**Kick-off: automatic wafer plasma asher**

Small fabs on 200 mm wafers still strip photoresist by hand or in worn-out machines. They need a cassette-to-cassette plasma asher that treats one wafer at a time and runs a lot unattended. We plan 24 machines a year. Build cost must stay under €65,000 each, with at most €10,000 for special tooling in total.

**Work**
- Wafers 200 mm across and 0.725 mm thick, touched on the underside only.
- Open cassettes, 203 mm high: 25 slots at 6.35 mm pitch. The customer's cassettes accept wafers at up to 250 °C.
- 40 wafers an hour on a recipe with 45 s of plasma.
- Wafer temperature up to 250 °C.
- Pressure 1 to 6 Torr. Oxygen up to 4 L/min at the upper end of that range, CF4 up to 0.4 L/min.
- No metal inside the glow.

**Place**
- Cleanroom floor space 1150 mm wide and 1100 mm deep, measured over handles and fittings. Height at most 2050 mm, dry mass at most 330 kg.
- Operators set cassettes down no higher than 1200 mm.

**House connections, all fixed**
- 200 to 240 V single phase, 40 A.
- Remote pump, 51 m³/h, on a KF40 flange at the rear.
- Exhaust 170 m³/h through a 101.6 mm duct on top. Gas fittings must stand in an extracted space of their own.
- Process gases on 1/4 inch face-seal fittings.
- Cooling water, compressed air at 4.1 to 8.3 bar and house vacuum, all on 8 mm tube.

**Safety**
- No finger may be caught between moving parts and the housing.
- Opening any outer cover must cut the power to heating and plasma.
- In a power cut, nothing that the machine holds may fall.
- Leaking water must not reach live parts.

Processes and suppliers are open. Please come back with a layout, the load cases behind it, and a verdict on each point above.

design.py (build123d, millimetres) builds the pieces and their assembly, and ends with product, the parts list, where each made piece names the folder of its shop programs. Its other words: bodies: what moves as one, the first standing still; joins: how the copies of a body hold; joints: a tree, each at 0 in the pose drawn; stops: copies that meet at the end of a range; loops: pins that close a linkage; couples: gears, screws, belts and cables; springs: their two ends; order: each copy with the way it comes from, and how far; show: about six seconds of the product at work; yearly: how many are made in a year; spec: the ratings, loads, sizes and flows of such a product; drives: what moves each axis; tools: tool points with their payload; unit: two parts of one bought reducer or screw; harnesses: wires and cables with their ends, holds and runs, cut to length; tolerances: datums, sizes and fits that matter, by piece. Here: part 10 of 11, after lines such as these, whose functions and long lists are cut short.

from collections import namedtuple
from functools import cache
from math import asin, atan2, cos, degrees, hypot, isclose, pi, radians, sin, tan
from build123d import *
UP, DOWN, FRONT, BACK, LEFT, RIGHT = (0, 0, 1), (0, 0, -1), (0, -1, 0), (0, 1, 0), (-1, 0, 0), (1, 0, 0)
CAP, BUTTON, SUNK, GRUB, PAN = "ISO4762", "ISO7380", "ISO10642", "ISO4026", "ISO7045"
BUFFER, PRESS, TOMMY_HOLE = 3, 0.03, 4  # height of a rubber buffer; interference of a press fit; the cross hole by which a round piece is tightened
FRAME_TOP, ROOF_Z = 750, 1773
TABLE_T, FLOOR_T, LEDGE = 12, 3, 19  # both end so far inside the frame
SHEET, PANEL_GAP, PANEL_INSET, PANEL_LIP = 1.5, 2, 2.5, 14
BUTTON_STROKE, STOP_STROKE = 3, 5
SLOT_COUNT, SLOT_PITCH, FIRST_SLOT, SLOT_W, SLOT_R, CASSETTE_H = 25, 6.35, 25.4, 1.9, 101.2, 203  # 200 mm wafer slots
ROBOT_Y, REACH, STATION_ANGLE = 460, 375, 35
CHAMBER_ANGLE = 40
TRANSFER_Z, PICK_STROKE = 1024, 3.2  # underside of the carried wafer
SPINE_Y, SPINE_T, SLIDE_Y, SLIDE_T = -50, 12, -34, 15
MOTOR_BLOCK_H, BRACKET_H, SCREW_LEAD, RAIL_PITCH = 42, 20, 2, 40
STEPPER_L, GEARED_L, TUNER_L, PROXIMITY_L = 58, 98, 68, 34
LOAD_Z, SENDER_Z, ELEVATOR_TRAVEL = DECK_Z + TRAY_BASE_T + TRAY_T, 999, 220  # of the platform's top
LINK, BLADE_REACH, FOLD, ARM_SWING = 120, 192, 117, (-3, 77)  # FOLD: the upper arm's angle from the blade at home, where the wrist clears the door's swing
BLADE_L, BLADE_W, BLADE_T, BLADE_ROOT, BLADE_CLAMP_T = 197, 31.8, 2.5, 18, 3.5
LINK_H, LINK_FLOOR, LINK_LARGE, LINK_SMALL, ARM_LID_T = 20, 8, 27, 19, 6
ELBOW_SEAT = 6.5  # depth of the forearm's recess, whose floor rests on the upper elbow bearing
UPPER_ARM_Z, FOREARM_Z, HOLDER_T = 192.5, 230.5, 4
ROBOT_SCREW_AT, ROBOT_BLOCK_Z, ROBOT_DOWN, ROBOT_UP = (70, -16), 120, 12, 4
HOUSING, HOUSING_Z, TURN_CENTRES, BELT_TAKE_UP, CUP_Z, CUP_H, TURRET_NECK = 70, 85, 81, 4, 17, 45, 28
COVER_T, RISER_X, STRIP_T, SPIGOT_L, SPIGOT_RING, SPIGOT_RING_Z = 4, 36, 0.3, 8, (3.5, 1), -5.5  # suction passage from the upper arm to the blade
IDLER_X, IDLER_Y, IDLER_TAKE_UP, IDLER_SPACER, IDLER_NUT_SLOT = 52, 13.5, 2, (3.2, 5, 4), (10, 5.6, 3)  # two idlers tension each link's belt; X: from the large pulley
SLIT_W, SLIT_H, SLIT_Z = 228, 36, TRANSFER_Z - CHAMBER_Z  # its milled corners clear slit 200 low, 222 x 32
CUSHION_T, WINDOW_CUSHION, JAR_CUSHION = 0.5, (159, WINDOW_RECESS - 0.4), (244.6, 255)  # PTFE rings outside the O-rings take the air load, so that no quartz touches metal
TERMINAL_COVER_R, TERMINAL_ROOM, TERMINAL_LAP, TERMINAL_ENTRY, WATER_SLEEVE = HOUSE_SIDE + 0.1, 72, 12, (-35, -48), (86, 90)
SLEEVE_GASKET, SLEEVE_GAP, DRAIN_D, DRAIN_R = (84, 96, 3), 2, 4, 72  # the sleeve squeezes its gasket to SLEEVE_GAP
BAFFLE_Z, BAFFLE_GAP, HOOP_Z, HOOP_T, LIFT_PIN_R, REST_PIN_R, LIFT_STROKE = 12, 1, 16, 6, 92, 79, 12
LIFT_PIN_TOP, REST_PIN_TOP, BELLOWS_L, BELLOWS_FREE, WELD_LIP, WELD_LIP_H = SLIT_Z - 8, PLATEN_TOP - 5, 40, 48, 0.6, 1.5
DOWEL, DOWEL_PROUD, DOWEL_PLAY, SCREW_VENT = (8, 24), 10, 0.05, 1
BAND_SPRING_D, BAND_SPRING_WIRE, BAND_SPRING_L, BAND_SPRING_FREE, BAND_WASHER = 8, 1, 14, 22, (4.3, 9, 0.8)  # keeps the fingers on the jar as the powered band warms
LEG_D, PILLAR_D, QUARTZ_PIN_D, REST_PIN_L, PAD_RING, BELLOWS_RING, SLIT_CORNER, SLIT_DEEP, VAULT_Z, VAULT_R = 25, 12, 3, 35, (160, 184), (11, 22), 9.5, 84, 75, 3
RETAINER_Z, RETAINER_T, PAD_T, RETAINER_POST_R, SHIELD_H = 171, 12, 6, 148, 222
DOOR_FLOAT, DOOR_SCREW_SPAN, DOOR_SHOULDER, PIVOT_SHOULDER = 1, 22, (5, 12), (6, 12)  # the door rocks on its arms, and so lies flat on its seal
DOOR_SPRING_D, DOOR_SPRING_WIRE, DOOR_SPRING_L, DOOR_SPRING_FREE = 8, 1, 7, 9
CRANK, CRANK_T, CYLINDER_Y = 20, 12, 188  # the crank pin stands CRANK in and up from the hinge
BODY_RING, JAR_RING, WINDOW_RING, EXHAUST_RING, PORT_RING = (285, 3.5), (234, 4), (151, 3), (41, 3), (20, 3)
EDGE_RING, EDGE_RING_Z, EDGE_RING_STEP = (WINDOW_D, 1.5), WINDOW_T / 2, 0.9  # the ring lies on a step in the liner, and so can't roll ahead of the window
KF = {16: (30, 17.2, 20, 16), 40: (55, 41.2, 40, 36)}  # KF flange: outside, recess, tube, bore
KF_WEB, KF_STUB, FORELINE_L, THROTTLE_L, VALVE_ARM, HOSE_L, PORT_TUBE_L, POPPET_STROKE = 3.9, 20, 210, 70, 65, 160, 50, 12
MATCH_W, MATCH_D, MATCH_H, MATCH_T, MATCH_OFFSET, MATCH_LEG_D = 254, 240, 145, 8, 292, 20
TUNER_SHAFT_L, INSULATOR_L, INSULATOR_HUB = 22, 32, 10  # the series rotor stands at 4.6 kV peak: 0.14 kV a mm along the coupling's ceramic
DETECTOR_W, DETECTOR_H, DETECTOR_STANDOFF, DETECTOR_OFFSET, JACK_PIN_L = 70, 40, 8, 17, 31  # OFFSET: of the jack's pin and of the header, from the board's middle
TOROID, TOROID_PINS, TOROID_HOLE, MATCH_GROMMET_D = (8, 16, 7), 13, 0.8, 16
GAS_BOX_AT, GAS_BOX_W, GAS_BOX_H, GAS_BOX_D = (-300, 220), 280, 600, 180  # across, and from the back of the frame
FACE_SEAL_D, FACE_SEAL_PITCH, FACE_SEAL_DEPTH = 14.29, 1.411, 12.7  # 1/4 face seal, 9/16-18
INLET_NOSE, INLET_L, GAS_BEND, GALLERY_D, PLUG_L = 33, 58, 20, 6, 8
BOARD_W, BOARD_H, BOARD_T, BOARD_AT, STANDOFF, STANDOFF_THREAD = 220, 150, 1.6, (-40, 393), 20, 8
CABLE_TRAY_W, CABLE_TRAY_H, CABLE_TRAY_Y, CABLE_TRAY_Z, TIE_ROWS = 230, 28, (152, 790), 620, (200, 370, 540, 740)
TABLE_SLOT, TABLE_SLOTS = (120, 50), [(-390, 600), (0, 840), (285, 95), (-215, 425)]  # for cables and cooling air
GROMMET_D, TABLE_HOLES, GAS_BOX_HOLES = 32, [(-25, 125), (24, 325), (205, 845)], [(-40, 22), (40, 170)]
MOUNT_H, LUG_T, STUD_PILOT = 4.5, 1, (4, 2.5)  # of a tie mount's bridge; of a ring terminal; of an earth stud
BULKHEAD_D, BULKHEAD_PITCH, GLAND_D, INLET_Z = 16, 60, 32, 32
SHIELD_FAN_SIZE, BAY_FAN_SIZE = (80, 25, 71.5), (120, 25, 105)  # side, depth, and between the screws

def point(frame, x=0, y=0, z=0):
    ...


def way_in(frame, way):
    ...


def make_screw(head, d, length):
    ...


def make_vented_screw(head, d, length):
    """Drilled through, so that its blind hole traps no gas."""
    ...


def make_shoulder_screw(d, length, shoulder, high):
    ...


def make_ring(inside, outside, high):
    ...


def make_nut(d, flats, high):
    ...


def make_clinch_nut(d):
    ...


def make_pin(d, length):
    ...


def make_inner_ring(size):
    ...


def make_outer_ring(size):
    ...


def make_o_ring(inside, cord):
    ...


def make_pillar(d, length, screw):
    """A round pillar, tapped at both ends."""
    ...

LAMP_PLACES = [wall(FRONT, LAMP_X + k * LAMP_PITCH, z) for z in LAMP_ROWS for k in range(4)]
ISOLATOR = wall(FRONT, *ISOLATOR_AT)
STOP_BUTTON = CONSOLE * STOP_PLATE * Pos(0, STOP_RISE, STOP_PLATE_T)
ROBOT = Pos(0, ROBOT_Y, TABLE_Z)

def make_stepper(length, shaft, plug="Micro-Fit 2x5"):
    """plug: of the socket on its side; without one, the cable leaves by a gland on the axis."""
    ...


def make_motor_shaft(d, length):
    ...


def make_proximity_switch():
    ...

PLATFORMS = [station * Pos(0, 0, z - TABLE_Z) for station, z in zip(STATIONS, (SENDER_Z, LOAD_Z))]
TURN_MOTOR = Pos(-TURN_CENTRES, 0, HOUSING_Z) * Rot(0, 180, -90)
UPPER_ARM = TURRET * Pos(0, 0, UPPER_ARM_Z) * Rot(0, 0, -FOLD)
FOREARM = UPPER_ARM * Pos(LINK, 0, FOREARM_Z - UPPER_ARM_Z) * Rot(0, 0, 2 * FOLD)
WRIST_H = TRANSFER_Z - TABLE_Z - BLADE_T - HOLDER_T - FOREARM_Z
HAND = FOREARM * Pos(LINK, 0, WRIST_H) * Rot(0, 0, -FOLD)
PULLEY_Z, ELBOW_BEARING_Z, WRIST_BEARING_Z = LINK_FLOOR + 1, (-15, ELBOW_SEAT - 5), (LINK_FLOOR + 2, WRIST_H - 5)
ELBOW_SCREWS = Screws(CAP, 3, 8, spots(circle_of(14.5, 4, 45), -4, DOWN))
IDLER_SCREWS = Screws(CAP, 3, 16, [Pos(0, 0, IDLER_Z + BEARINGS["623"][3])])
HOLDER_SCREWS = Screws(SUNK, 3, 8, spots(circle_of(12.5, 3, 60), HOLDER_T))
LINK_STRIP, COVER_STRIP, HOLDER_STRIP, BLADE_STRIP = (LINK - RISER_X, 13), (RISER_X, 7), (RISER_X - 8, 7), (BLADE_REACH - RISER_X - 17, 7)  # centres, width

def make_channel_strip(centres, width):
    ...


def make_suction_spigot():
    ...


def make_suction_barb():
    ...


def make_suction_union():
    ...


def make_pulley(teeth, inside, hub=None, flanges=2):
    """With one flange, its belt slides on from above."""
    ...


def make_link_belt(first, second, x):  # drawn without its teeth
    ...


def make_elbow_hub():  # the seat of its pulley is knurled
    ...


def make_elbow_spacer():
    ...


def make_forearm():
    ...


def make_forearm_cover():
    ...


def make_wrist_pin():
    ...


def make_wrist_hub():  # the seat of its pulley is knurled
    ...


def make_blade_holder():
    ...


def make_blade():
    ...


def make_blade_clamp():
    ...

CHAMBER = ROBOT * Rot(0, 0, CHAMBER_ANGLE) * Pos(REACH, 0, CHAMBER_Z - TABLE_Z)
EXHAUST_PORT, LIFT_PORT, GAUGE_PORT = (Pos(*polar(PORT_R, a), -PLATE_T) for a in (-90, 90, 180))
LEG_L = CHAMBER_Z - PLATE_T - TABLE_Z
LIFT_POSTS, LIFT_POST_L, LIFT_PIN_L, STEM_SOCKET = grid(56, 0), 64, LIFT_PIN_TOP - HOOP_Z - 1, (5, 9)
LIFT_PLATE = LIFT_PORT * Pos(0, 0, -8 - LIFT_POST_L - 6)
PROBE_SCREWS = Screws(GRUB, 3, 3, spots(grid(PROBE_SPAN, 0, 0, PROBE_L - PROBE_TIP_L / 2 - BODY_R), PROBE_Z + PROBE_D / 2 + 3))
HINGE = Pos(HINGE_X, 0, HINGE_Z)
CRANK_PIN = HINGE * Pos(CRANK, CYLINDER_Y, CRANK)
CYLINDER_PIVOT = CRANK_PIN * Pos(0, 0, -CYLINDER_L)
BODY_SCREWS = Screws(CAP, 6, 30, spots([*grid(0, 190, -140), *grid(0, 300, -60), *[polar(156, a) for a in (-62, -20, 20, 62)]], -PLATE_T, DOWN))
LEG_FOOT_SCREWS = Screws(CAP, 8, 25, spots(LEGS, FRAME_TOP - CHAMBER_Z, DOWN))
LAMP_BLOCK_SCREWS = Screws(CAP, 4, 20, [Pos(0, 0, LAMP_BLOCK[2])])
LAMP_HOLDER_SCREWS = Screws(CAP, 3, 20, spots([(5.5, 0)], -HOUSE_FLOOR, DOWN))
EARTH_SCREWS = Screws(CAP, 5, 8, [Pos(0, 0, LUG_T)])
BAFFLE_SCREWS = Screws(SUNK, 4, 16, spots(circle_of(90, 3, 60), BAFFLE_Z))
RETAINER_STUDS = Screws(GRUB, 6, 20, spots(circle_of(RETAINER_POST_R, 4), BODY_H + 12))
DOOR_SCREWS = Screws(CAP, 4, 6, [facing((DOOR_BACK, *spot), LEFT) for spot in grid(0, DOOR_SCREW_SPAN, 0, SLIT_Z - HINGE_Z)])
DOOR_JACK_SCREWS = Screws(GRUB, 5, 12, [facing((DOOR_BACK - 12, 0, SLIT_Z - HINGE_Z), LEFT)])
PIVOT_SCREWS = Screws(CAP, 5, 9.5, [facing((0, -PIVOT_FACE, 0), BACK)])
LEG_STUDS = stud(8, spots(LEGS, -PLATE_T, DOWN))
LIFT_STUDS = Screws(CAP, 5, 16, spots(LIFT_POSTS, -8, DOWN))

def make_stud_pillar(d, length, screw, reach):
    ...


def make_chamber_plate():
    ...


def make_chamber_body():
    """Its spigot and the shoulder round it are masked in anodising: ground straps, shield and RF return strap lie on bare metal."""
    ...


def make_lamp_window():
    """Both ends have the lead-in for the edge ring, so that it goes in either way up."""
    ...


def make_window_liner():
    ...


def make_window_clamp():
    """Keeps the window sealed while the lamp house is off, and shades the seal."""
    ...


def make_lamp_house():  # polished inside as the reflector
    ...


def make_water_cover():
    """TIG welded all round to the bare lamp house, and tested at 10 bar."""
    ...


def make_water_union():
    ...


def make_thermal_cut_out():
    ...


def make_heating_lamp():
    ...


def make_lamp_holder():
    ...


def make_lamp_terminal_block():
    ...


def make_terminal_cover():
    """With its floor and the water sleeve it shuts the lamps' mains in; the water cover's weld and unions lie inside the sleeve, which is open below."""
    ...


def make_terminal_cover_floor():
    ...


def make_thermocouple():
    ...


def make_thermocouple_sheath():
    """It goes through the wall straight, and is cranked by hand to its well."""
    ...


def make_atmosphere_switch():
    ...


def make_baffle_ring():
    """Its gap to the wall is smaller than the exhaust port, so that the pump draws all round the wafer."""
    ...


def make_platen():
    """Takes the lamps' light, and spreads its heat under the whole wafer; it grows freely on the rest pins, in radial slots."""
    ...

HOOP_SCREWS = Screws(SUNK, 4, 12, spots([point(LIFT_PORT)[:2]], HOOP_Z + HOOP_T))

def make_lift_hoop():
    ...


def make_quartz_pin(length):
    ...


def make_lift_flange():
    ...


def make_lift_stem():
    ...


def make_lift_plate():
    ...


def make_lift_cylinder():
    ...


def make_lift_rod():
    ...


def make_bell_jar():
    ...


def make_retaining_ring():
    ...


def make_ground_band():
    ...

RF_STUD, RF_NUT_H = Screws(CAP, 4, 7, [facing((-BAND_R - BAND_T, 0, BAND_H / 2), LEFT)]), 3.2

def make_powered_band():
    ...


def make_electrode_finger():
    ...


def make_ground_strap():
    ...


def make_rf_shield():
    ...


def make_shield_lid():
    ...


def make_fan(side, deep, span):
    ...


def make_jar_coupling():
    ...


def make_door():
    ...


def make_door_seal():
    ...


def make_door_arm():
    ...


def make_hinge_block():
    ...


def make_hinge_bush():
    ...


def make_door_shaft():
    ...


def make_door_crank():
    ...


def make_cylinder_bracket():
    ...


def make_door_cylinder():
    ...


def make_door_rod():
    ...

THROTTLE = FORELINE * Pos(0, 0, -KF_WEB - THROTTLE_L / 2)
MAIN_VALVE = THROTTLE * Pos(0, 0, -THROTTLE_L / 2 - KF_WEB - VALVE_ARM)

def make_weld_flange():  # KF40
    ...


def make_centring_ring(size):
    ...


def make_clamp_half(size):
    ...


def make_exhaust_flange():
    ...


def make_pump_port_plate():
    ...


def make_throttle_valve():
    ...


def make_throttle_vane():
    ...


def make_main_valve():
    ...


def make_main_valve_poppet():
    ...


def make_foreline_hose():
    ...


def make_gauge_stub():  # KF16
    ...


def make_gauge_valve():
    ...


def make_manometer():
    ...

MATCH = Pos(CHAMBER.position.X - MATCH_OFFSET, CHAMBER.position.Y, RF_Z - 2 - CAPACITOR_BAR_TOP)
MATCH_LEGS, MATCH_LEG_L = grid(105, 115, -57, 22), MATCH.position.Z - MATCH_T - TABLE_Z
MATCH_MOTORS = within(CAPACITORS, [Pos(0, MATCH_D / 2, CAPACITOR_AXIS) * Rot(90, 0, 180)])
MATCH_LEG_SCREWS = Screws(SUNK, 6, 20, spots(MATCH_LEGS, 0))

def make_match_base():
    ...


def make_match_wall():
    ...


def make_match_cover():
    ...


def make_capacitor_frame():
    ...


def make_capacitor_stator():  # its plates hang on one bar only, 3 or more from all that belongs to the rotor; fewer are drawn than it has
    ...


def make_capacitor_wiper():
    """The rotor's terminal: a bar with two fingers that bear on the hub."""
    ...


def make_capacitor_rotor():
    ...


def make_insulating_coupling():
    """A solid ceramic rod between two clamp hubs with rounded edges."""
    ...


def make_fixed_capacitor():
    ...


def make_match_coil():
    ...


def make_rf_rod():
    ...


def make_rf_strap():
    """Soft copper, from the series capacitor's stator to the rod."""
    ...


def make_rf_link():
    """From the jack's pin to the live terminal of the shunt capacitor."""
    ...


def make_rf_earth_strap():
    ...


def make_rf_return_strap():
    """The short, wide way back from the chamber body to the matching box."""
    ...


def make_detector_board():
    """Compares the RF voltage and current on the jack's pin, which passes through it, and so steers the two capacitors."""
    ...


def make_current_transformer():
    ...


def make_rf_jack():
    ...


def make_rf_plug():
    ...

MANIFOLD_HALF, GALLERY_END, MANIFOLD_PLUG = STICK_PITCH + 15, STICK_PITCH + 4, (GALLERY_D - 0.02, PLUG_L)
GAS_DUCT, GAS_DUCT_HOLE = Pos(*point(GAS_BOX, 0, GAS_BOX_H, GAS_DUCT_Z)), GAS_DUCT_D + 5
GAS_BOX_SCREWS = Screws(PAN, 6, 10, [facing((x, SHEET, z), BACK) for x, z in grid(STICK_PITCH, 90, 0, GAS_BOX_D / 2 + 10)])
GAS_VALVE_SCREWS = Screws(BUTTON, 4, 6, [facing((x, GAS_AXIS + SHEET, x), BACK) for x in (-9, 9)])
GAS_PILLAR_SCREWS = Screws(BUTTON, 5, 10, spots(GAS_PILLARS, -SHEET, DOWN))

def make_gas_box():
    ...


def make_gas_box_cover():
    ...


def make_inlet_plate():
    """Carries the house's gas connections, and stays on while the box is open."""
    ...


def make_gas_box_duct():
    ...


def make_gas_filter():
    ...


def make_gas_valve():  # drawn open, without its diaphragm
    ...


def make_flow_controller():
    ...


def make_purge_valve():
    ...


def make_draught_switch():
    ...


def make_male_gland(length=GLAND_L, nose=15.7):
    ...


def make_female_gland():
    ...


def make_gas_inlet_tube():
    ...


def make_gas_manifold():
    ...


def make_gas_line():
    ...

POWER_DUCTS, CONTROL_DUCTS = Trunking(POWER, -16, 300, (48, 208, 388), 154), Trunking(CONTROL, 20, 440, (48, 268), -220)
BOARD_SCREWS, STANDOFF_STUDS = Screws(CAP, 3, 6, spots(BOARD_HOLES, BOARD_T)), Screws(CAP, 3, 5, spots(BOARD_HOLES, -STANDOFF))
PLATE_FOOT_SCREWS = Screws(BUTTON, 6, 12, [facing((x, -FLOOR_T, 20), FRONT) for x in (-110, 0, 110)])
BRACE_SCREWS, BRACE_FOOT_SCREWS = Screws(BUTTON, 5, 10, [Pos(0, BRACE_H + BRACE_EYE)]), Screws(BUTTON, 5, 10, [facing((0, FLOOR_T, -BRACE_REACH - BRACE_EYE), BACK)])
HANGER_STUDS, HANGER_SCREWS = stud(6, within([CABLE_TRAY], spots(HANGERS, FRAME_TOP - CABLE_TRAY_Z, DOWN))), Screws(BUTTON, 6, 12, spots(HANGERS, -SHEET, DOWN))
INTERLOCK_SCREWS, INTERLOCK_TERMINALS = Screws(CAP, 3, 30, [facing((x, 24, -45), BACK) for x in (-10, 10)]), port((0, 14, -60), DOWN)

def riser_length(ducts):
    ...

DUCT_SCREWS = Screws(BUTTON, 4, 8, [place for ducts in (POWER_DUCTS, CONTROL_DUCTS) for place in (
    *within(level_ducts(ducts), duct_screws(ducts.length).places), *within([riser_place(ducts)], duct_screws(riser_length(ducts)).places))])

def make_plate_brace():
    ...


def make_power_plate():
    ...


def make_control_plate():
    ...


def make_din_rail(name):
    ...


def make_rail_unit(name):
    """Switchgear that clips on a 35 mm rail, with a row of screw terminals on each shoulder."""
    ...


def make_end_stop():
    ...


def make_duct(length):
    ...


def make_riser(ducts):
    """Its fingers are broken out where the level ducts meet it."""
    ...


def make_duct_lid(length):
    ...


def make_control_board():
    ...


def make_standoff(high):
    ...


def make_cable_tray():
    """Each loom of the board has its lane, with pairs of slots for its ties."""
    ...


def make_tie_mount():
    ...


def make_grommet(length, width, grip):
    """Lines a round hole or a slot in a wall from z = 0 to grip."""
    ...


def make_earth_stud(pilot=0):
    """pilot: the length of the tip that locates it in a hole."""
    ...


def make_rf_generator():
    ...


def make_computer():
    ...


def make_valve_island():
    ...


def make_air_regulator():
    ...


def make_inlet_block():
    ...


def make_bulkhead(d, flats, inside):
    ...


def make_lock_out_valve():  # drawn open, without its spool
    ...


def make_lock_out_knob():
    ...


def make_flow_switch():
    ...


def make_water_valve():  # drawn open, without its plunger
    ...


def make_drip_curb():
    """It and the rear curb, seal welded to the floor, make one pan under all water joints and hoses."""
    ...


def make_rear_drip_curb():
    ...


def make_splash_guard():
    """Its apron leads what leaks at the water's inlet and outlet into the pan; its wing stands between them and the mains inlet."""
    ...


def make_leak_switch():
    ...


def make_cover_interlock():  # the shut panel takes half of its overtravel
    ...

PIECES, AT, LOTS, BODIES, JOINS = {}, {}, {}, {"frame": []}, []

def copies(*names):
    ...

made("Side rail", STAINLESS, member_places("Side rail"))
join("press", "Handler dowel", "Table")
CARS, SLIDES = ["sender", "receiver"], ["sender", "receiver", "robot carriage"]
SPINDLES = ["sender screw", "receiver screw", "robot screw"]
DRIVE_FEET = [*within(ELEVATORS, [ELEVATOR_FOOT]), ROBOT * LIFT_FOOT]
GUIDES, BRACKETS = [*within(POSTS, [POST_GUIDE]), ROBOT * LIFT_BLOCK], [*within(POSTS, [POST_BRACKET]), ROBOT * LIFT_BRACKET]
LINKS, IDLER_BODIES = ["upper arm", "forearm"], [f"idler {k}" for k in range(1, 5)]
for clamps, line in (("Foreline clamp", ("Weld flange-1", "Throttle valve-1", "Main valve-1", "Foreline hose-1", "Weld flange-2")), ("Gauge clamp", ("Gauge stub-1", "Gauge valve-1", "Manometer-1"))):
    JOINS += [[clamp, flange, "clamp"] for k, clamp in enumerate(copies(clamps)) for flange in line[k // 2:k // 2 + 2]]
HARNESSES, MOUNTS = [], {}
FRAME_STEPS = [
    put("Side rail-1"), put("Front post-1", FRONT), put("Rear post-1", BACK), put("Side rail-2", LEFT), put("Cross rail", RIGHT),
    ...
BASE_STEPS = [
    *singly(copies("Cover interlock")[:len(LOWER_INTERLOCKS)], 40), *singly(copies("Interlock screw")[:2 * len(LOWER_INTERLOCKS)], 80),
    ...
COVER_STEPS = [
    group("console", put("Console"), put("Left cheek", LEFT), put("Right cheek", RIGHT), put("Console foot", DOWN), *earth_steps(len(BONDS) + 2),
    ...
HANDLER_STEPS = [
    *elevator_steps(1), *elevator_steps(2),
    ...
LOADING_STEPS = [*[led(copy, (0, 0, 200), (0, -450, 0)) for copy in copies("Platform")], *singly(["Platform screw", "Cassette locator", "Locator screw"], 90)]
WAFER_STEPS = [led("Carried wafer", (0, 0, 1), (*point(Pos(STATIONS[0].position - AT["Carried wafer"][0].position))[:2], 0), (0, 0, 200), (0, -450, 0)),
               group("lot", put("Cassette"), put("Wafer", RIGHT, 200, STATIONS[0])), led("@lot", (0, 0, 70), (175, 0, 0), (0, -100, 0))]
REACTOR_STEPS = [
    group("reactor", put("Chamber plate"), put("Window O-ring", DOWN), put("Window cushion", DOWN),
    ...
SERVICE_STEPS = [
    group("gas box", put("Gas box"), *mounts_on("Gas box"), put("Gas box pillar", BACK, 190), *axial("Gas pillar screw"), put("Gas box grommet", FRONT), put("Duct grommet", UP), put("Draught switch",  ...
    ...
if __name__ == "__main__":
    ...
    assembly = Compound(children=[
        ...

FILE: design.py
        *[place * make_elbow_hub() for place in AT["Elbow hub"]],  # Elbow hub
        *[place * make_screw(*ELBOW_SCREWS[:3]) for place in AT["Elbow screw"]],  # Elbow screw
        *[place * make_inner_ring("688") for place in AT["Elbow bearing inner"]],  # Elbow bearing inner
        *[place * make_outer_ring("688") for place in AT["Elbow bearing outer"]],  # Elbow bearing outer
        *[place * make_elbow_spacer() for place in AT["Elbow spacer"]],  # Elbow spacer
        *[place * make_forearm() for place in AT["Forearm"]],  # Forearm
        *[place * make_forearm_cover() for place in AT["Forearm cover"]],  # Forearm cover
        *[place * make_screw(SUNK, 3, 10) for place in AT["M3x10 countersunk screw"]],  # M3x10 countersunk screw
        *[place * make_pulley(30, 8 - PRESS, (10.4, ELBOW_SEAT - PULLEY_Z, 0)) for place in AT["Elbow pin pulley"]],  # Elbow pin pulley
        *[place * make_pulley(60, 25, flanges=1) for place in AT["Wrist pulley"]],  # Wrist pulley
        *[place * make_link_belt(30, 60, LINK - IDLER_X) for place in AT["Forearm belt"]],  # Forearm belt
        *[place * make_ring(*IDLER_SPACER) for place in AT["Idler spacer"]],  # Idler spacer
        *[place * make_inner_ring("623") for place in AT["Idler bearing inner"]],  # Idler bearing inner
        *[place * make_outer_ring("623") for place in AT["Idler bearing outer"]],  # Idler bearing outer
        *[place * make_screw(*IDLER_SCREWS[:3]) for place in AT["Idler screw"]],  # Idler screw
        *[place * make_nut(3, 5.5, 2.4) for place in AT["Idler nut"]],  # Idler nut
        *[place * make_wrist_pin() for place in AT["Wrist pin"]],  # Wrist pin
        *[place * make_inner_ring("688") for place in AT["Wrist bearing inner"]],  # Wrist bearing inner
        *[place * make_outer_ring("688") for place in AT["Wrist bearing outer"]],  # Wrist bearing outer
        *[place * make_wrist_hub() for place in AT["Wrist hub"]],  # Wrist hub
        *[place * make_blade_holder() for place in AT["Blade holder"]],  # Blade holder
        *[place * make_screw(*HOLDER_SCREWS[:3]) for place in AT["Holder screw"]],  # Holder screw
        *[place * make_blade() for place in AT["Blade"]],  # Blade
        *[place * make_blade_clamp() for place in AT["Blade clamp"]],  # Blade clamp
        *[place * make_suction_spigot() for place in AT["Suction spigot"]],  # Suction spigot
        *[place * make_o_ring(*SPIGOT_RING) for place in AT["Spigot O-ring"]],  # Spigot O-ring
        *[place * make_channel_strip(*LINK_STRIP) for place in AT["Link strip"]],  # Link strip
        *[place * make_channel_strip(*COVER_STRIP) for place in AT["Cover strip"]],  # Cover strip
        *[place * make_channel_strip(*HOLDER_STRIP) for place in AT["Holder strip"]],  # Holder strip
        *[place * make_channel_strip(*BLADE_STRIP) for place in AT["Blade strip"]],  # Blade strip
        *[place * make_suction_barb() for place in AT["Suction barb"]],  # Suction barb
        *[place * make_suction_union() for place in AT["Suction union"]],  # Suction union
        *[place * make_chamber_plate() for place in AT["Chamber plate"]],  # Chamber plate
        *[place * make_stud_pillar(LEG_D, LEG_L, *LEG_STUDS[1:3]) for place in AT["Chamber leg"]],  # Chamber leg
        *[place * make_screw(*LEG_FOOT_SCREWS[:3]) for place in AT["Chamber leg screw"]],  # Chamber leg screw
        *[place * make_chamber_body() for place in AT["Chamber body"]],  # Chamber body
        *[place * make_pin(*DOWEL) for place in AT["Chamber dowel"]],  # Chamber dowel
        *[place * make_screw(*BODY_SCREWS[:3]) for place in AT["Chamber screw"]],  # Chamber screw
        *[place * make_o_ring(*BODY_RING) for place in AT["Body O-ring"]],  # Body O-ring
        *[place * make_lamp_window() for place in AT["Lamp window"]],  # Lamp window
        *[place * make_window_liner() for place in AT["Window liner"]],  # Window liner
        *[place * make_ring(*WINDOW_CUSHION, CUSHION_T) for place in AT["Window cushion"]],  # Window cushion
        *[place * make_window_clamp() for place in AT["Window clamp"]],  # Window clamp
        *[place * make_o_ring(*WINDOW_RING) for place in AT["Window O-ring"]],  # Window O-ring
        *[place * make_o_ring(*EDGE_RING) for place in AT["Window edge ring"]],  # Window edge ring
        *[place * make_lamp_house() for place in AT["Lamp house"]],  # Lamp house
        *[place * make_screw(CAP, 4, 30) for place in AT["M4x30 cap screw"]],  # M4x30 cap screw
        *[place * make_heating_lamp() for place in AT["Heating lamp"]],  # Heating lamp
        *[place * make_lamp_holder() for place in AT["Lamp holder"]],  # Lamp holder
        *[place * make_screw(*LAMP_HOLDER_SCREWS[:3]) for place in AT["Lamp holder screw"]],  # Lamp holder screw
        *[place * make_lamp_terminal_block() for place in AT["Lamp terminal block"]],  # Lamp terminal block
        *[place * make_screw(*LAMP_BLOCK_SCREWS[:3]) for place in AT["Lamp terminal screw"]],  # Lamp terminal screw
        *[place * make_terminal_cover() for place in AT["Terminal cover"]],  # Terminal cover
        *[place * make_terminal_cover_floor() for place in AT["Terminal cover floor"]],  # Terminal cover floor
        *[place * make_ring(*WATER_SLEEVE, TERMINAL_ROOM - SLEEVE_GAP) for place in AT["Water sleeve"]],  # Water sleeve
        *[place * make_grommet(MATCH_GROMMET_D, MATCH_GROMMET_D, SHEET) for place in AT["Terminal grommet"]],  # Terminal grommet
        *[place * make_screw(BUTTON, 4, 8) for place in AT["M4x8 button screw"]],  # M4x8 button screw
        *[place * make_water_cover() for place in AT["Water cover"]],  # Water cover
        *[place * make_ring(*SLEEVE_GASKET) for place in AT["Sleeve gasket"]],  # Sleeve gasket
        *[place * make_screw(CAP, 4, 16) for place in AT["M4x16 cap screw"]],  # M4x16 cap screw
        *[place * make_water_union() for place in AT["Water union"]],  # Water union
        *[place * make_thermal_cut_out() for place in AT["Thermal cut-out"]],  # Thermal cut-out
        *[place * make_thermocouple() for place in AT["Thermocouple"]],  # Thermocouple
        *[place * make_thermocouple_sheath() for place in AT["Thermocouple sheath"]],  # Thermocouple sheath
        *[place * make_screw(*PROBE_SCREWS[:3]) for place in AT["Probe set screw"]],  # Probe set screw
        *[place * make_atmosphere_switch() for place in AT["Atmosphere switch"]],  # Atmosphere switch
        *[place * make_baffle_ring() for place in AT["Baffle ring"]],  # Baffle ring
        *[place * make_vented_screw(*BAFFLE_SCREWS[:3]) for place in AT["Baffle screw"]],  # Baffle screw
        *[place * make_quartz_pin(REST_PIN_L) for place in AT["Rest pin"]],  # Rest pin
        *[place * make_platen() for place in AT["Platen"]],  # Platen
        *[place * make_ring(*JAR_CUSHION, CUSHION_T) for place in AT["Jar cushion"]],  # Jar cushion
        *[place * make_bell_jar() for place in AT["Bell jar"]],  # Bell jar
        *[place * make_o_ring(*JAR_RING) for place in AT["Jar O-ring"]],  # Jar O-ring
        *[place * make_jar_coupling() for place in AT["Jar coupling"]],  # Jar coupling
        *[place * make_screw(*RETAINER_STUDS[:3]) for place in AT["Retainer stud"]],  # Retainer stud
        *[place * make_pillar(PILLAR_D, RETAINER_Z, RETAINER_STUDS.d) for place in AT["Retainer post"]],  # Retainer post
        *[place * make_retaining_ring() for place in AT["Retaining ring"]],  # Retaining ring
        *[place * make_ring(*PAD_RING, PAD_T) for place in AT["Retainer pad"]],  # Retainer pad
        *[place * make_screw(CAP, 6, 25) for place in AT["M6x25 cap screw"]],  # M6x25 cap screw
        *[place * make_ground_band() for place in AT["Ground band"]],  # Ground band
        *[place * make_ground_strap() for place in AT["Ground strap"]],  # Ground strap
        *[place * make_powered_band() for place in AT["Powered band"]],  # Powered band
        *[place * make_nut(RF_STUD.d, 7, RF_NUT_H) for place in AT["Band weld nut"]],  # Band weld nut
        *[place * make_electrode_finger() for place in AT["Electrode finger"]],  # Electrode finger
        *[place * make_screw(CAP, 4, 35) for place in AT["M4x35 cap screw"]],  # M4x35 cap screw
        *[place * make_ring(BAND_SPRING_D - 2 * BAND_SPRING_WIRE, BAND_SPRING_D, BAND_SPRING_L) for place in AT["Band spring"]],  # Band spring
        *[place * make_ring(*BAND_WASHER) for place in AT["Band washer"]],  # Band washer
        *[place * make_nut(4, 7, 3.2) for place in AT["Band nut"]],  # Band nut
        *[place * make_rf_shield() for place in AT["RF shield"]],  # RF shield
        *[place * make_shield_lid() for place in AT["Shield lid"]],  # Shield lid
        *[place * make_fan(*SHIELD_FAN_SIZE) for place in AT["Shield fan"]],  # Shield fan
        *[place * make_nut(4, 7, 5) for place in AT["Fan nut"]],  # Fan nut
        *[place * make_proximity_switch() for place in AT["Glow sensor"]],  # Glow sensor
        *[place * make_nut(8, 13, 4) for place in AT["Glow sensor nut"]],  # Glow sensor nut
        *[place * make_lift_flange() for place in AT["Lift flange"]],  # Lift flange
        *[place * make_o_ring(*PORT_RING) for place in AT["Port O-ring"]],  # Port O-ring
        *[place * make_ring(*BELLOWS_RING, BELLOWS_L) for place in AT["Lift bellows"]],  # Lift bellows
        *[place * make_lift_stem() for place in AT["Lift stem"]],  # Lift stem
        *[place * make_lift_hoop() for place in AT["Lift hoop"]],  # Lift hoop
        *[place * make_vented_screw(*HOOP_SCREWS[:3]) for place in AT["Hoop screw"]],  # Hoop screw
        *[place * make_quartz_pin(LIFT_PIN_L) for place in AT["Lift pin"]],  # Lift pin
        *[place * make_stud_pillar(PILLAR_D, LIFT_POST_L, *LIFT_STUDS[1:3]) for place in AT["Lift post"]],  # Lift post
        *[place * make_lift_plate() for place in AT["Lift plate"]],  # Lift plate
        *[place * make_lift_cylinder() for place in AT["Lift cylinder"]],  # Lift cylinder
        *[place * make_lift_rod() for place in AT["Lift rod"]],  # Lift rod
        *[place * make_nut(5, 8, 2.5) for place in AT["Lift rod nut"]],  # Lift rod nut
        *[place * make_door() for place in AT["Door"]],  # Door
        *[place * make_door_seal() for place in AT["Door seal"]],  # Door seal
        *[place * make_door_arm() for place in AT["Door arm"]],  # Door arm
        *[place * make_shoulder_screw(*DOOR_SCREWS[1:3], *DOOR_SHOULDER) for place in AT["Door screw"]],  # Door screw
        *[place * make_ring(DOOR_SPRING_D - 2 * DOOR_SPRING_WIRE, DOOR_SPRING_D, DOOR_SPRING_L) for place in AT["Door spring"]],  # Door spring
        *[place * make_screw(*DOOR_JACK_SCREWS[:3]) for place in AT["Door jack screw, thread lock"]],  # Door jack screw, thread lock
        *[place * make_door_shaft() for place in AT["Door shaft"]],  # Door shaft
        *[place * make_door_crank() for place in AT["Door crank"]],  # Door crank
        *[place * make_pin(3, 14) for place in AT["Door pin"]],  # Door pin
        *[place * make_hinge_block() for place in AT["Hinge block"]],  # Hinge block
        *[place * make_hinge_bush() for place in AT["Hinge bush"]],  # Hinge bush
        *[place * make_cylinder_bracket() for place in AT["Cylinder bracket"]],  # Cylinder bracket
        *[place * make_door_cylinder() for place in AT["Door cylinder"]],  # Door cylinder
        *[place * make_door_rod() for place in AT["Door rod"]],  # Door rod
        *[place * make_shoulder_screw(*PIVOT_SCREWS[1:3], *PIVOT_SHOULDER) for place in AT["Pivot screw"]],  # Pivot screw
        *[place * make_exhaust_flange() for place in AT["Exhaust flange"]],  # Exhaust flange
        *[place * make_o_ring(*EXHAUST_RING) for place in AT["Exhaust O-ring"]],  # Exhaust O-ring
        *[place * make_ring(KF[40][3], KF[40][2], FORELINE_L) for place in AT["Foreline tube"]],  # Foreline tube
        *[place * make_weld_flange() for place in AT["Weld flange"]],  # Weld flange
        *[place * make_throttle_valve() for place in AT["Throttle valve"]],  # Throttle valve
        *[place * make_throttle_vane() for place in AT["Throttle vane"]],  # Throttle vane
        *[place * make_main_valve() for place in AT["Main valve"]],  # Main valve
        *[place * make_main_valve_poppet() for place in AT["Main valve poppet"]],  # Main valve poppet
        *[place * make_foreline_hose() for place in AT["Foreline hose"]],  # Foreline hose
        *[place * make_ring(KF[40][3], KF[40][2], PORT_TUBE_L) for place in AT["Pump port tube"]],  # Pump port tube
        *[place * make_pump_port_plate() for place in AT["Pump port plate"]],  # Pump port plate
        *[place * make_screw(BUTTON, 5, 8) for place in AT["M5x8 button screw"]],  # M5x8 button screw
        *[place * make_centring_ring(40) for place in AT["Foreline ring"]],  # Foreline ring
        *[place * make_clamp_half(40) for place in AT["Foreline clamp"]],  # Foreline clamp
        *[place * make_gauge_stub() for place in AT["Gauge stub"]],  # Gauge stub
        *[place * make_gauge_valve() for place in AT["Gauge valve"]],  # Gauge valve
        *[place * make_manometer() for place in AT["Manometer"]],  # Manometer
        *[place * make_centring_ring(16) for place in AT["Gauge ring"]],  # Gauge ring
        *[place * make_clamp_half(16) for place in AT["Gauge clamp"]],  # Gauge clamp
        *[place * make_pillar(MATCH_LEG_D, MATCH_LEG_L, MATCH_LEG_SCREWS.d) for place in AT["Match leg"]],  # Match leg
        *[place * make_screw(*MATCH_LEG_SCREWS[:3]) for place in AT["Match leg screw"]],  # Match leg screw
        *[place * make_match_base() for place in AT["Match base"]],  # Match base
        *[place * make_match_wall() for place in AT["Match wall"]],  # Match wall
        *[place * make_match_cover() for place in AT["Match cover"]],  # Match cover
        *[place * make_capacitor_stator() for place in AT["Capacitor stator"]],  # Capacitor stator
        *[place * make_capacitor_wiper() for place in AT["Capacitor wiper"]],  # Capacitor wiper
        *[place * make_capacitor_frame() for place in AT["Capacitor frame"]],  # Capacitor frame
        *[place * make_capacitor_rotor() for place in AT["Capacitor rotor"]],  # Capacitor rotor
        *[place * make_stepper(TUNER_L, 8, "Micro-Fit 2x3") for place in AT["Match motor"]],  # Match motor
        *[place * make_motor_shaft(8, TUNER_SHAFT_L) for place in AT["Match motor shaft"]],  # Match motor shaft
        *[place * make_insulating_coupling() for place in AT["Match coupling"]],  # Match coupling
        *[place * make_match_coil() for place in AT["Match coil"]],  # Match coil
        *[place * make_rf_rod() for place in AT["RF rod"]],  # RF rod
        *[place * make_rf_strap() for place in AT["RF strap"]],  # RF strap
        *[place * make_rf_jack() for place in AT["RF jack"]],  # RF jack
        *[place * make_rf_plug() for place in AT["RF plug"]],  # RF plug
        *[place * make_rf_link() for place in AT["RF link"]],  # RF link
        *[place * make_rf_earth_strap() for place in AT["RF earth strap"]],  # RF earth strap
        *[place * make_rf_return_strap() for place in AT["RF return strap"]],  # RF return strap
        *[place * make_detector_board() for place in AT["Detector board"]],  # Detector board
        *[place * make_current_transformer() for place in AT["Current transformer"]],  # Current transformer
        *[place * make_standoff(DETECTOR_STANDOFF) for place in AT["Detector standoff"]],  # Detector standoff

        *[place * make_grommet(MATCH_GROMMET_D, MATCH_GROMMET_D, MATCH_T) for place in AT["Match grommet"]],  # Match grommet
        *[place * make_fixed_capacitor() for place in AT["Fixed capacitor"]],  # Fixed capacitor
        *[place * make_gas_box() for place in AT["Gas box"]],  # Gas box
        *[place * make_screw(*GAS_BOX_SCREWS[:3]) for place in AT["Gas box screw"]],  # Gas box screw
        *[place * make_pillar(PILLAR_D, GAS_BOX_D, GAS_PILLAR_SCREWS.d) for place in AT["Gas box pillar"]],  # Gas box pillar
        *[place * make_gas_box_cover() for place in AT["Gas box cover"]],  # Gas box cover
        *[place * make_inlet_plate() for place in AT["Inlet plate"]],  # Inlet plate
        *[place * make_gas_box_duct() for place in AT["Gas box duct"]],  # Gas box duct
        *[place * make_grommet(GAS_DUCT_HOLE, GAS_DUCT_HOLE, SHEET) for place in AT["Duct grommet"]],  # Duct grommet
        *[place * make_gas_filter() for place in AT["Gas filter"]],  # Gas filter
        *[place * make_gas_valve() for place in AT["Gas valve"]],  # Gas valve
        *[place * make_screw(*GAS_VALVE_SCREWS[:3]) for place in AT["M4x6 button screw"]],  # M4x6 button screw
        *[place * make_flow_controller() for place in AT["Oxygen controller"]],  # Oxygen controller
        *[place * make_flow_controller() for place in AT["CF4 controller"]],  # CF4 controller
        *[place * make_purge_valve() for place in AT["Purge valve"]],  # Purge valve
        *[place * make_male_gland(INLET_L, INLET_NOSE) for place in AT["Inlet gland"]],  # Inlet gland
        *[place * make_nut(FACE_SEAL_D, 19, 5) for place in AT["Inlet nut"]],  # Inlet nut
        *[place * make_gas_inlet_tube() for place in AT["Gas inlet tube"]],  # Gas inlet tube
        *[place * make_female_gland() for place in AT["Female gland"]],  # Female gland
        *[place * make_male_gland() for place in AT["Manifold gland"]],  # Manifold gland
        *[place * make_gas_manifold() for place in AT["Gas manifold"]],  # Gas manifold
        *[place * make_pin(*MANIFOLD_PLUG) for place in AT["Manifold plug"]],  # Manifold plug
        *[place * make_gas_line() for place in AT["Gas line"]],  # Gas line
        *[place * make_draught_switch() for place in AT["Draught switch"]],  # Draught switch
        *[place * make_power_plate() for place in AT["Power plate"]],  # Power plate
        *[place * make_control_plate() for place in AT["Control plate"]],  # Control plate
        *[place * make_screw(BUTTON, 6, 12) for place in AT["M6x12 button screw"]],  # M6x12 button screw
        *[place * make_clinch_nut(PLATE_FOOT_SCREWS.d) for place in AT["M6 clinch nut"]],  # M6 clinch nut
        *[place * make_plate_brace() for place in AT["Plate brace"]],  # Plate brace
        *[place * make_clinch_nut(BRACE_SCREWS.d) for place in AT["M5 clinch nut"]],  # M5 clinch nut
        *[place * make_din_rail("DIN rail") for place in AT["DIN rail"]],  # DIN rail
        *[place * make_din_rail("Long DIN rail") for place in AT["Long DIN rail"]],  # Long DIN rail
        *[place * make_din_rail("Short DIN rail") for place in AT["Short DIN rail"]],  # Short DIN rail
        *[place * make_rail_unit("Isolator switch") for place in AT["Isolator switch"]],  # Isolator switch
        *[place * make_rail_unit("Main breaker") for place in AT["Main breaker"]],  # Main breaker
        *[place * make_rail_unit("Line filter") for place in AT["Line filter"]],  # Line filter
        *[place * make_rail_unit("Main contactor") for place in AT["Main contactor"]],  # Main contactor
        *[place * make_rail_unit("Mains block") for place in AT["Mains block"]],  # Mains block
        *[place * make_rail_unit("Heater contactor") for place in AT["Heater contactor"]],  # Heater contactor
        *[place * make_rail_unit("Branch breaker") for place in AT["Branch breaker"]],  # Branch breaker
        *[place * make_rail_unit("Control breaker") for place in AT["Control breaker"]],  # Control breaker
        *[place * make_rail_unit("Lamp relay") for place in AT["Lamp relay"]],  # Lamp relay
        *[place * make_rail_unit("Earth terminal strip") for place in AT["Earth terminal strip"]],  # Earth terminal strip
        *[place * make_rail_unit("Control transformer") for place in AT["Control transformer"]],  # Control transformer
        *[place * make_rail_unit("Safety relay") for place in AT["Safety relay"]],  # Safety relay
        *[place * make_rail_unit("Power supply") for place in AT["Power supply"]],  # Power supply
        *[place * make_rail_unit("Distribution block") for place in AT["Distribution block"]],  # Distribution block
        *[place * make_rail_unit("Temperature controller") for place in AT["Temperature controller"]],  # Temperature controller
        *[place * make_rail_unit("Stepper drive") for place in AT["Stepper drive"]],  # Stepper drive
        *[place * make_end_stop() for place in AT["End stop"]],  # End stop
        *[place * make_duct(POWER_DUCTS.length) for place in AT["Power duct"]],  # Power duct
        *[place * make_duct_lid(POWER_DUCTS.length) for place in AT["Power duct lid"]],  # Power duct lid
        *[place * make_riser(POWER_DUCTS) for place in AT["Power riser"]],  # Power riser
        *[place * make_duct_lid(riser_length(POWER_DUCTS)) for place in AT["Power riser lid"]],  # Power riser lid
        *[place * make_duct(CONTROL_DUCTS.length) for place in AT["Control duct"]],  # Control duct
        *[place * make_duct_lid(CONTROL_DUCTS.length) for place in AT["Control duct lid"]],  # Control duct lid
        *[place * make_riser(CONTROL_DUCTS) for place in AT["Control riser"]],  # Control riser
        *[place * make_duct_lid(riser_length(CONTROL_DUCTS)) for place in AT["Control riser lid"]],  # Control riser lid
        *[place * make_clinch_nut(DUCT_SCREWS.d) for place in AT["M4 clinch nut"]],  # M4 clinch nut
        *[place * make_control_board() for place in AT["Control board"]],  # Control board
        *[place * make_standoff(STANDOFF) for place in AT["Board standoff"]],  # Board standoff
        *[place * make_screw(*BOARD_SCREWS[:3]) for place in AT["Board screw"]],  # Board screw
        *[place * make_cable_tray() for place in AT["Cable tray"]],  # Cable tray
        *[place * make_stud_pillar(PILLAR_D, FRAME_TOP - CABLE_TRAY_Z, *HANGER_STUDS[1:3]) for place in AT["Tray hanger"]],  # Tray hanger
        *[place * make_grommet(*TABLE_SLOT, TABLE_T) for place in AT["Slot grommet"]],  # Slot grommet
        *[place * make_grommet(GROMMET_D, GROMMET_D, TABLE_T) for place in AT["Table grommet"]],  # Table grommet
        *[place * make_grommet(GROMMET_D, GROMMET_D, SHEET) for place in AT["Gas box grommet"]],  # Gas box grommet
        *[place * make_earth_stud(STUD_PILOT[1]) for place in AT["Floor earth stud"]],  # Floor earth stud
        *[place * make_earth_stud() for place in AT["Panel earth stud"]],  # Panel earth stud
        *[place * make_earth_stud() for place in AT["Console earth stud"]],  # Console earth stud
        *[place * make_nut(6, 10, 7) for place in AT["Earth nut"]],  # Earth nut
        *[place * make_screw(*EARTH_SCREWS[:3]) for place in AT["Earth screw"]],  # Earth screw
        *[place * make_rf_generator() for place in AT["RF generator"]],  # RF generator
        *[place * make_computer() for place in AT["Computer"]],  # Computer
        *[place * make_valve_island() for place in AT["Valve island"]],  # Valve island
        *[place * make_air_regulator() for place in AT["Air regulator"]],  # Air regulator
        *[place * make_inlet_block() for place in AT["Inlet block"]],  # Inlet block
        *[place * make_cover_interlock() for place in AT["Cover interlock"]],  # Cover interlock
        *[place * make_screw(*INTERLOCK_SCREWS[:3]) for place in AT["Interlock screw"]],  # Interlock screw
        *[place * make_bulkhead(BULKHEAD_D, 19, 6) for place in AT["Bulkhead union"]],  # Bulkhead union
        *[place * make_lock_out_valve() for place in AT["Air lock-out valve"]],  # Air lock-out valve
        *[place * make_lock_out_knob() for place in AT["Air lock-out knob"]],  # Air lock-out knob
        *[place * make_nut(BULKHEAD_D, 21, 5) for place in AT["Bulkhead nut"]],  # Bulkhead nut
        *[place * make_flow_switch() for place in AT["Flow switch"]],  # Flow switch
        *[place * make_water_valve() for place in AT["Water valve"]],  # Water valve
        *[place * make_drip_curb() for place in AT["Drip curb"]],  # Drip curb
        *[place * make_rear_drip_curb() for place in AT["Rear drip curb"]],  # Rear drip curb
        *[place * make_splash_guard() for place in AT["Splash guard"]],  # Splash guard
        *[place * make_leak_switch() for place in AT["Leak switch"]],  # Leak switch
        *[place * make_fan(*BAY_FAN_SIZE) for place in AT["Bay fan"]],  # Bay fan
        *[place * make_bulkhead(GLAND_D, 38, 14.5) for place in AT["Mains gland"]],  # Mains gland
        *[place * make_nut(GLAND_D, 41, 6) for place in AT["Gland nut"]],  # Gland nut
        *[place * make_tie_mount() for place in AT["Tie mount"]],  # Tie mount
    ])


def joint(name, kind, on, moves, frame, axis=UP, span=None, **more):
    return {"name": name, "type": kind, "on": on, "moves": moves, "at": point(frame), "axis": way_in(frame, axis), **({"range": list(span)} if span else {}), **more}


def drive(name, case, output, rated, peak, speed):  # no brakes: the Tr10x2 screws of the lifts lock themselves
    return {"joint": name, "by": [case, output], "rated": rated, "peak": peak, "speed": speed, "brake": False}


def move(seconds, **joints):
    return {"move": {name.replace("_", " "): value for name, value in joints.items()}, "seconds": seconds}


def mate(copy, name, frame):
    return [copy, name, point(frame), way_in(frame, UP)]


SENDER_UP = LOAD_Z - SENDER_Z
EXTENDED = round(FOLD - 90 + degrees(asin((REACH - BLADE_REACH) / (2 * LINK))), 2)
SCREW_AXES = (("sending elevator", SENDER_UP - ELEVATOR_TRAVEL, SENDER_UP, "Elevator post-1"), ("receiving elevator", -ELEVATOR_TRAVEL, 0, "Elevator post-2"),
              ("robot lift", -ROBOT_DOWN, ROBOT_UP, "Robot carriage-1"))
CLOSE_FITS = {  # the robot's press fits and bearing seats: the band, and a point on each seat
    "Turret tube": ("js6", [(0, 15, HOUSING_Z)]),
    "Reach shaft": ("js6", [(0, 4 + PRESS / 2, LINK_H)]),
    "Elbow pin": ("js6", [(0, 4 + PRESS / 2, UPPER_ARM_Z - FOREARM_Z + LINK_FLOOR - 1), (0, 4, 0)]),
    "Wrist pin": ("js6", [(0, 4 + PRESS / 2, LINK_FLOOR - 1), (0, 4, WRIST_BEARING_Z[1])]),
    "Suction spigot": ("js6", [(0, 2.5 + PRESS / 2, 1)]),
    "Reach hub": ("JS7", [(0, 4, LINK_H)]),
    "Upper arm": ("JS7", [(LINK, 4, LINK_FLOOR - 1)]),
    "Forearm": ("JS7", [(LINK, 4, LINK_FLOOR - 1)]),
    "Elbow hub": ("JS7", [(0, 8, 0)]),
    "Wrist hub": ("JS7", [(0, 8, z + 2 - WRIST_H) for z in WRIST_BEARING_Z]),
    "Forearm cover": ("JS7", [(0, 2.5, LINK_H + 1)]),
    "Blade holder": ("JS7", [(0, 2.5, 1)]),
}

product = {
    "name": "Automatic wafer plasma asher",
    "yearly": 24,
    "pieces": PIECES,
    "bodies": BODIES,
    "joins": JOINS,
    "joints": [
        *[joint(name, "slide", "frame", body, guide * Pos(0, SPINE_Y + 7), span=(low, high)) for (name, low, high, _), body, guide in zip(SCREW_AXES, SLIDES, GUIDES)],
        *[joint(body, "hinge", "frame", body, foot) for body, foot in zip(SPINDLES, DRIVE_FEET)],
        joint("robot turn", "hinge", "robot carriage", "turret", ROBOT * Pos(0, 0, ROBOT_BLOCK_Z), span=(-8, 192)),
        joint("turn pinion", "hinge", "robot carriage", "turn pinion", ROBOT * TURN_MOTOR, DOWN),
        joint("reach", "hinge", "turret", "upper arm", UPPER_ARM, span=ARM_SWING),
        joint("elbow", "hinge", "upper arm", "forearm", FOREARM, span=[-2 * angle for angle in ARM_SWING[::-1]]),
        joint("wrist", "hinge", "forearm", "hand", HAND, span=ARM_SWING),
        *[joint(body, "hinge", LINKS[k // 2], body, AT["Idler bearing inner"][k]) for k, body in enumerate(IDLER_BODIES)],
        joint("door", "hinge", "frame", "door", CHAMBER * HINGE, BACK, (0, 90)),  # it moves only while the arm is at home, and faces a cassette or stands between them
        joint("door cylinder swing", "hinge", "frame", "door cylinder", CHAMBER * CYLINDER_PIVOT, BACK),
        joint("door stroke", "slide", "door cylinder", "door rod", CHAMBER * CRANK_PIN, DOWN, (0, 2 * CRANK)),
        joint("wafer lift", "slide", "frame", "wafer lift", CHAMBER * LIFT_PLATE, span=(0, LIFT_STROKE)),
        joint("throttle", "hinge", "frame", "throttle vane", THROTTLE, LEFT, (0, 90)),
        joint("main valve", "slide", "frame", "poppet", MAIN_VALVE, DOWN, (0, POPPET_STROKE)),
        joint("load", "hinge", "frame", "load rotor", MATCH * MATCH_MOTORS[0], span=(-90, 90)),
        joint("tune", "hinge", "frame", "tune rotor", MATCH * MATCH_MOTORS[1], span=(-90, 90)),
        joint("emergency stop", "slide", "frame", "emergency button", STOP_BUTTON, DOWN, (0, STOP_STROKE), holds_by=["Emergency stop-1", "Emergency stop button-1"]),
        *[joint(body, "slide", "frame", body, AT[unit[0]][0], DOWN, (0, BUTTON_STROKE), holds_by=copies(*unit))
          for body, *unit in (("stop button", "Push button", "Push button cap"), ("abort button", "Panel stop", "Panel stop button"))],
        joint("enable key", "hinge", "frame", "key", LAMP_PLACES[7], DOWN, (0, 90), holds_by=["Key switch-1", "Key barrel-1"]),
        joint("isolator", "hinge", "frame", "isolator handle", ISOLATOR, UP, (0, 90), holds_by=["Isolator plate-1", "Isolator handle-1"]),
        joint("air lock-out", "hinge", "frame", "lock-out knob", AT["Air lock-out knob"][0], UP, (0, 90), holds_by=["Air lock-out valve-1", "Air lock-out knob-1"]),
    ],
    "stops": [stop for k, (name, low, high, slide) in enumerate(SCREW_AXES, 1) for stop in (
        {"joint": name, "at": low, "between": [slide, copies("Lower buffer")[k - 1]]}, {"joint": name, "at": high, "between": [f"Nut bracket-{k}", copies("Upper buffer")[k - 1]]})],
    "loops": [{"between": ["door rod", "door"], "at": point(CHAMBER * CRANK_PIN), "axis": way_in(CHAMBER, BACK)}],
    "couples": [
        *[{"follows": body, "drive": axis[0], "ratio": -360 / SCREW_LEAD, "between": [screw, nut], "unit": True}
          for body, axis, screw, nut in zip(SPINDLES, SCREW_AXES, copies("Elevator lead screw", "Robot lead screw"), copies("Lead nut"))],
        {"follows": "turn pinion", "drive": "robot turn", "between": ["Turn motor pulley-1", "Turret pulley-1"], "belt": "Turn belt-1"},
        {"follows": "elbow", "drive": "reach", "ratio": -2, "between": ["Elbow pulley-1", "Shoulder pulley-1"], "belt": "Upper arm belt-1"},
        {"follows": "wrist", "drive": "elbow", "ratio": -0.5, "between": ["Wrist pulley-1", "Elbow pin pulley-1"], "belt": "Forearm belt-1"},
    ],
    # The bellows is a seal that follows the lift, and has no preload
    "springs": [{"copy": "Lift bellows-1", "from": ["wafer lift", point(CHAMBER * LIFT_PORT, z=-8 - BELLOWS_L)], "to": ["frame", point(CHAMBER * LIFT_PORT, z=-8)]}],
    "drives": [
        *[drive(axis[0], f"Screw motor-{k}", f"Screw motor shaft-{k}", 200, 300, 25) for k, axis in enumerate(SCREW_AXES, 1)],
        drive("robot turn", "Turn motor-1", "Turn motor shaft-1", 1.2, 1.8, 120),
        drive("reach", "Reach motor-1", "Reach motor shaft-1", 2, 3, 90),
        drive("door", "Door cylinder-1", "Door rod-1", 1.7, 2.2, 90),
        drive("wafer lift", "Lift cylinder-1", "Lift rod-1", 120, 170, 15),
        drive("throttle", "Throttle valve-1", "Throttle vane-1", 0.5, 0.8, 90),
        drive("main valve", "Main valve-1", "Main valve poppet-1", 300, 500, 30),
        drive("load", "Match motor-1", "Match motor shaft-1", 0.3, 0.5, 60),
        drive("tune", "Match motor-2", "Match motor shaft-2", 0.3, 0.5, 60),
    ],
    "tools": [{"on": "Blade-1", "at": point(HAND, BLADE_REACH, 0, HOLDER_T + BLADE_T), "payload_kg": 0.06},
              *[{"on": copy, "at": point(place, 30), "payload_kg": 3} for copy, place in zip(copies("Platform"), PLATFORMS)]],
    "harnesses": HARNESSES,
    "tolerances": {name: {"features": [{"at": list(at), "size": band} for at in seats]} for name, (band, seats) in CLOSE_FITS.items()},
    "order": [*FRAME_STEPS, *BASE_STEPS, *HANDLER_STEPS, *REACTOR_STEPS, *SERVICE_STEPS, *COVER_STEPS, *LOADING_STEPS, *WAFER_STEPS],
    "show": [
        move(0.9, reach=EXTENDED),
        move(0.3, sending_elevator=0.5),
        move(0.2, sending_elevator=0),
        move(0.9, reach=0),
        move(1.2, robot_turn=90, robot_lift=PICK_STROKE, door=90, sending_elevator=-30, receiving_elevator=-30),
        move(1.0, robot_turn=180 + CHAMBER_ANGLE - STATION_ANGLE, sending_elevator=-55, receiving_elevator=-55),
        move(0.9, reach=EXTENDED, sending_elevator=-12 * SLOT_PITCH, receiving_elevator=-77),
        move(0.6, robot_lift=0, wafer_lift=SLIT_Z - LIFT_PIN_TOP, receiving_elevator=-92),
        move(0.6, wafer_lift=0, receiving_elevator=-107),
        move(0.9, reach=0, receiving_elevator=-120),
        move(0.8, robot_turn=180 - 2 * STATION_ANGLE),
        move(1.0, door=0),
        move(0.9, reach=EXTENDED),
        move(1.0, reach=0, main_valve=POPPET_STROKE, throttle=60, load=40, tune=-50),
    ],
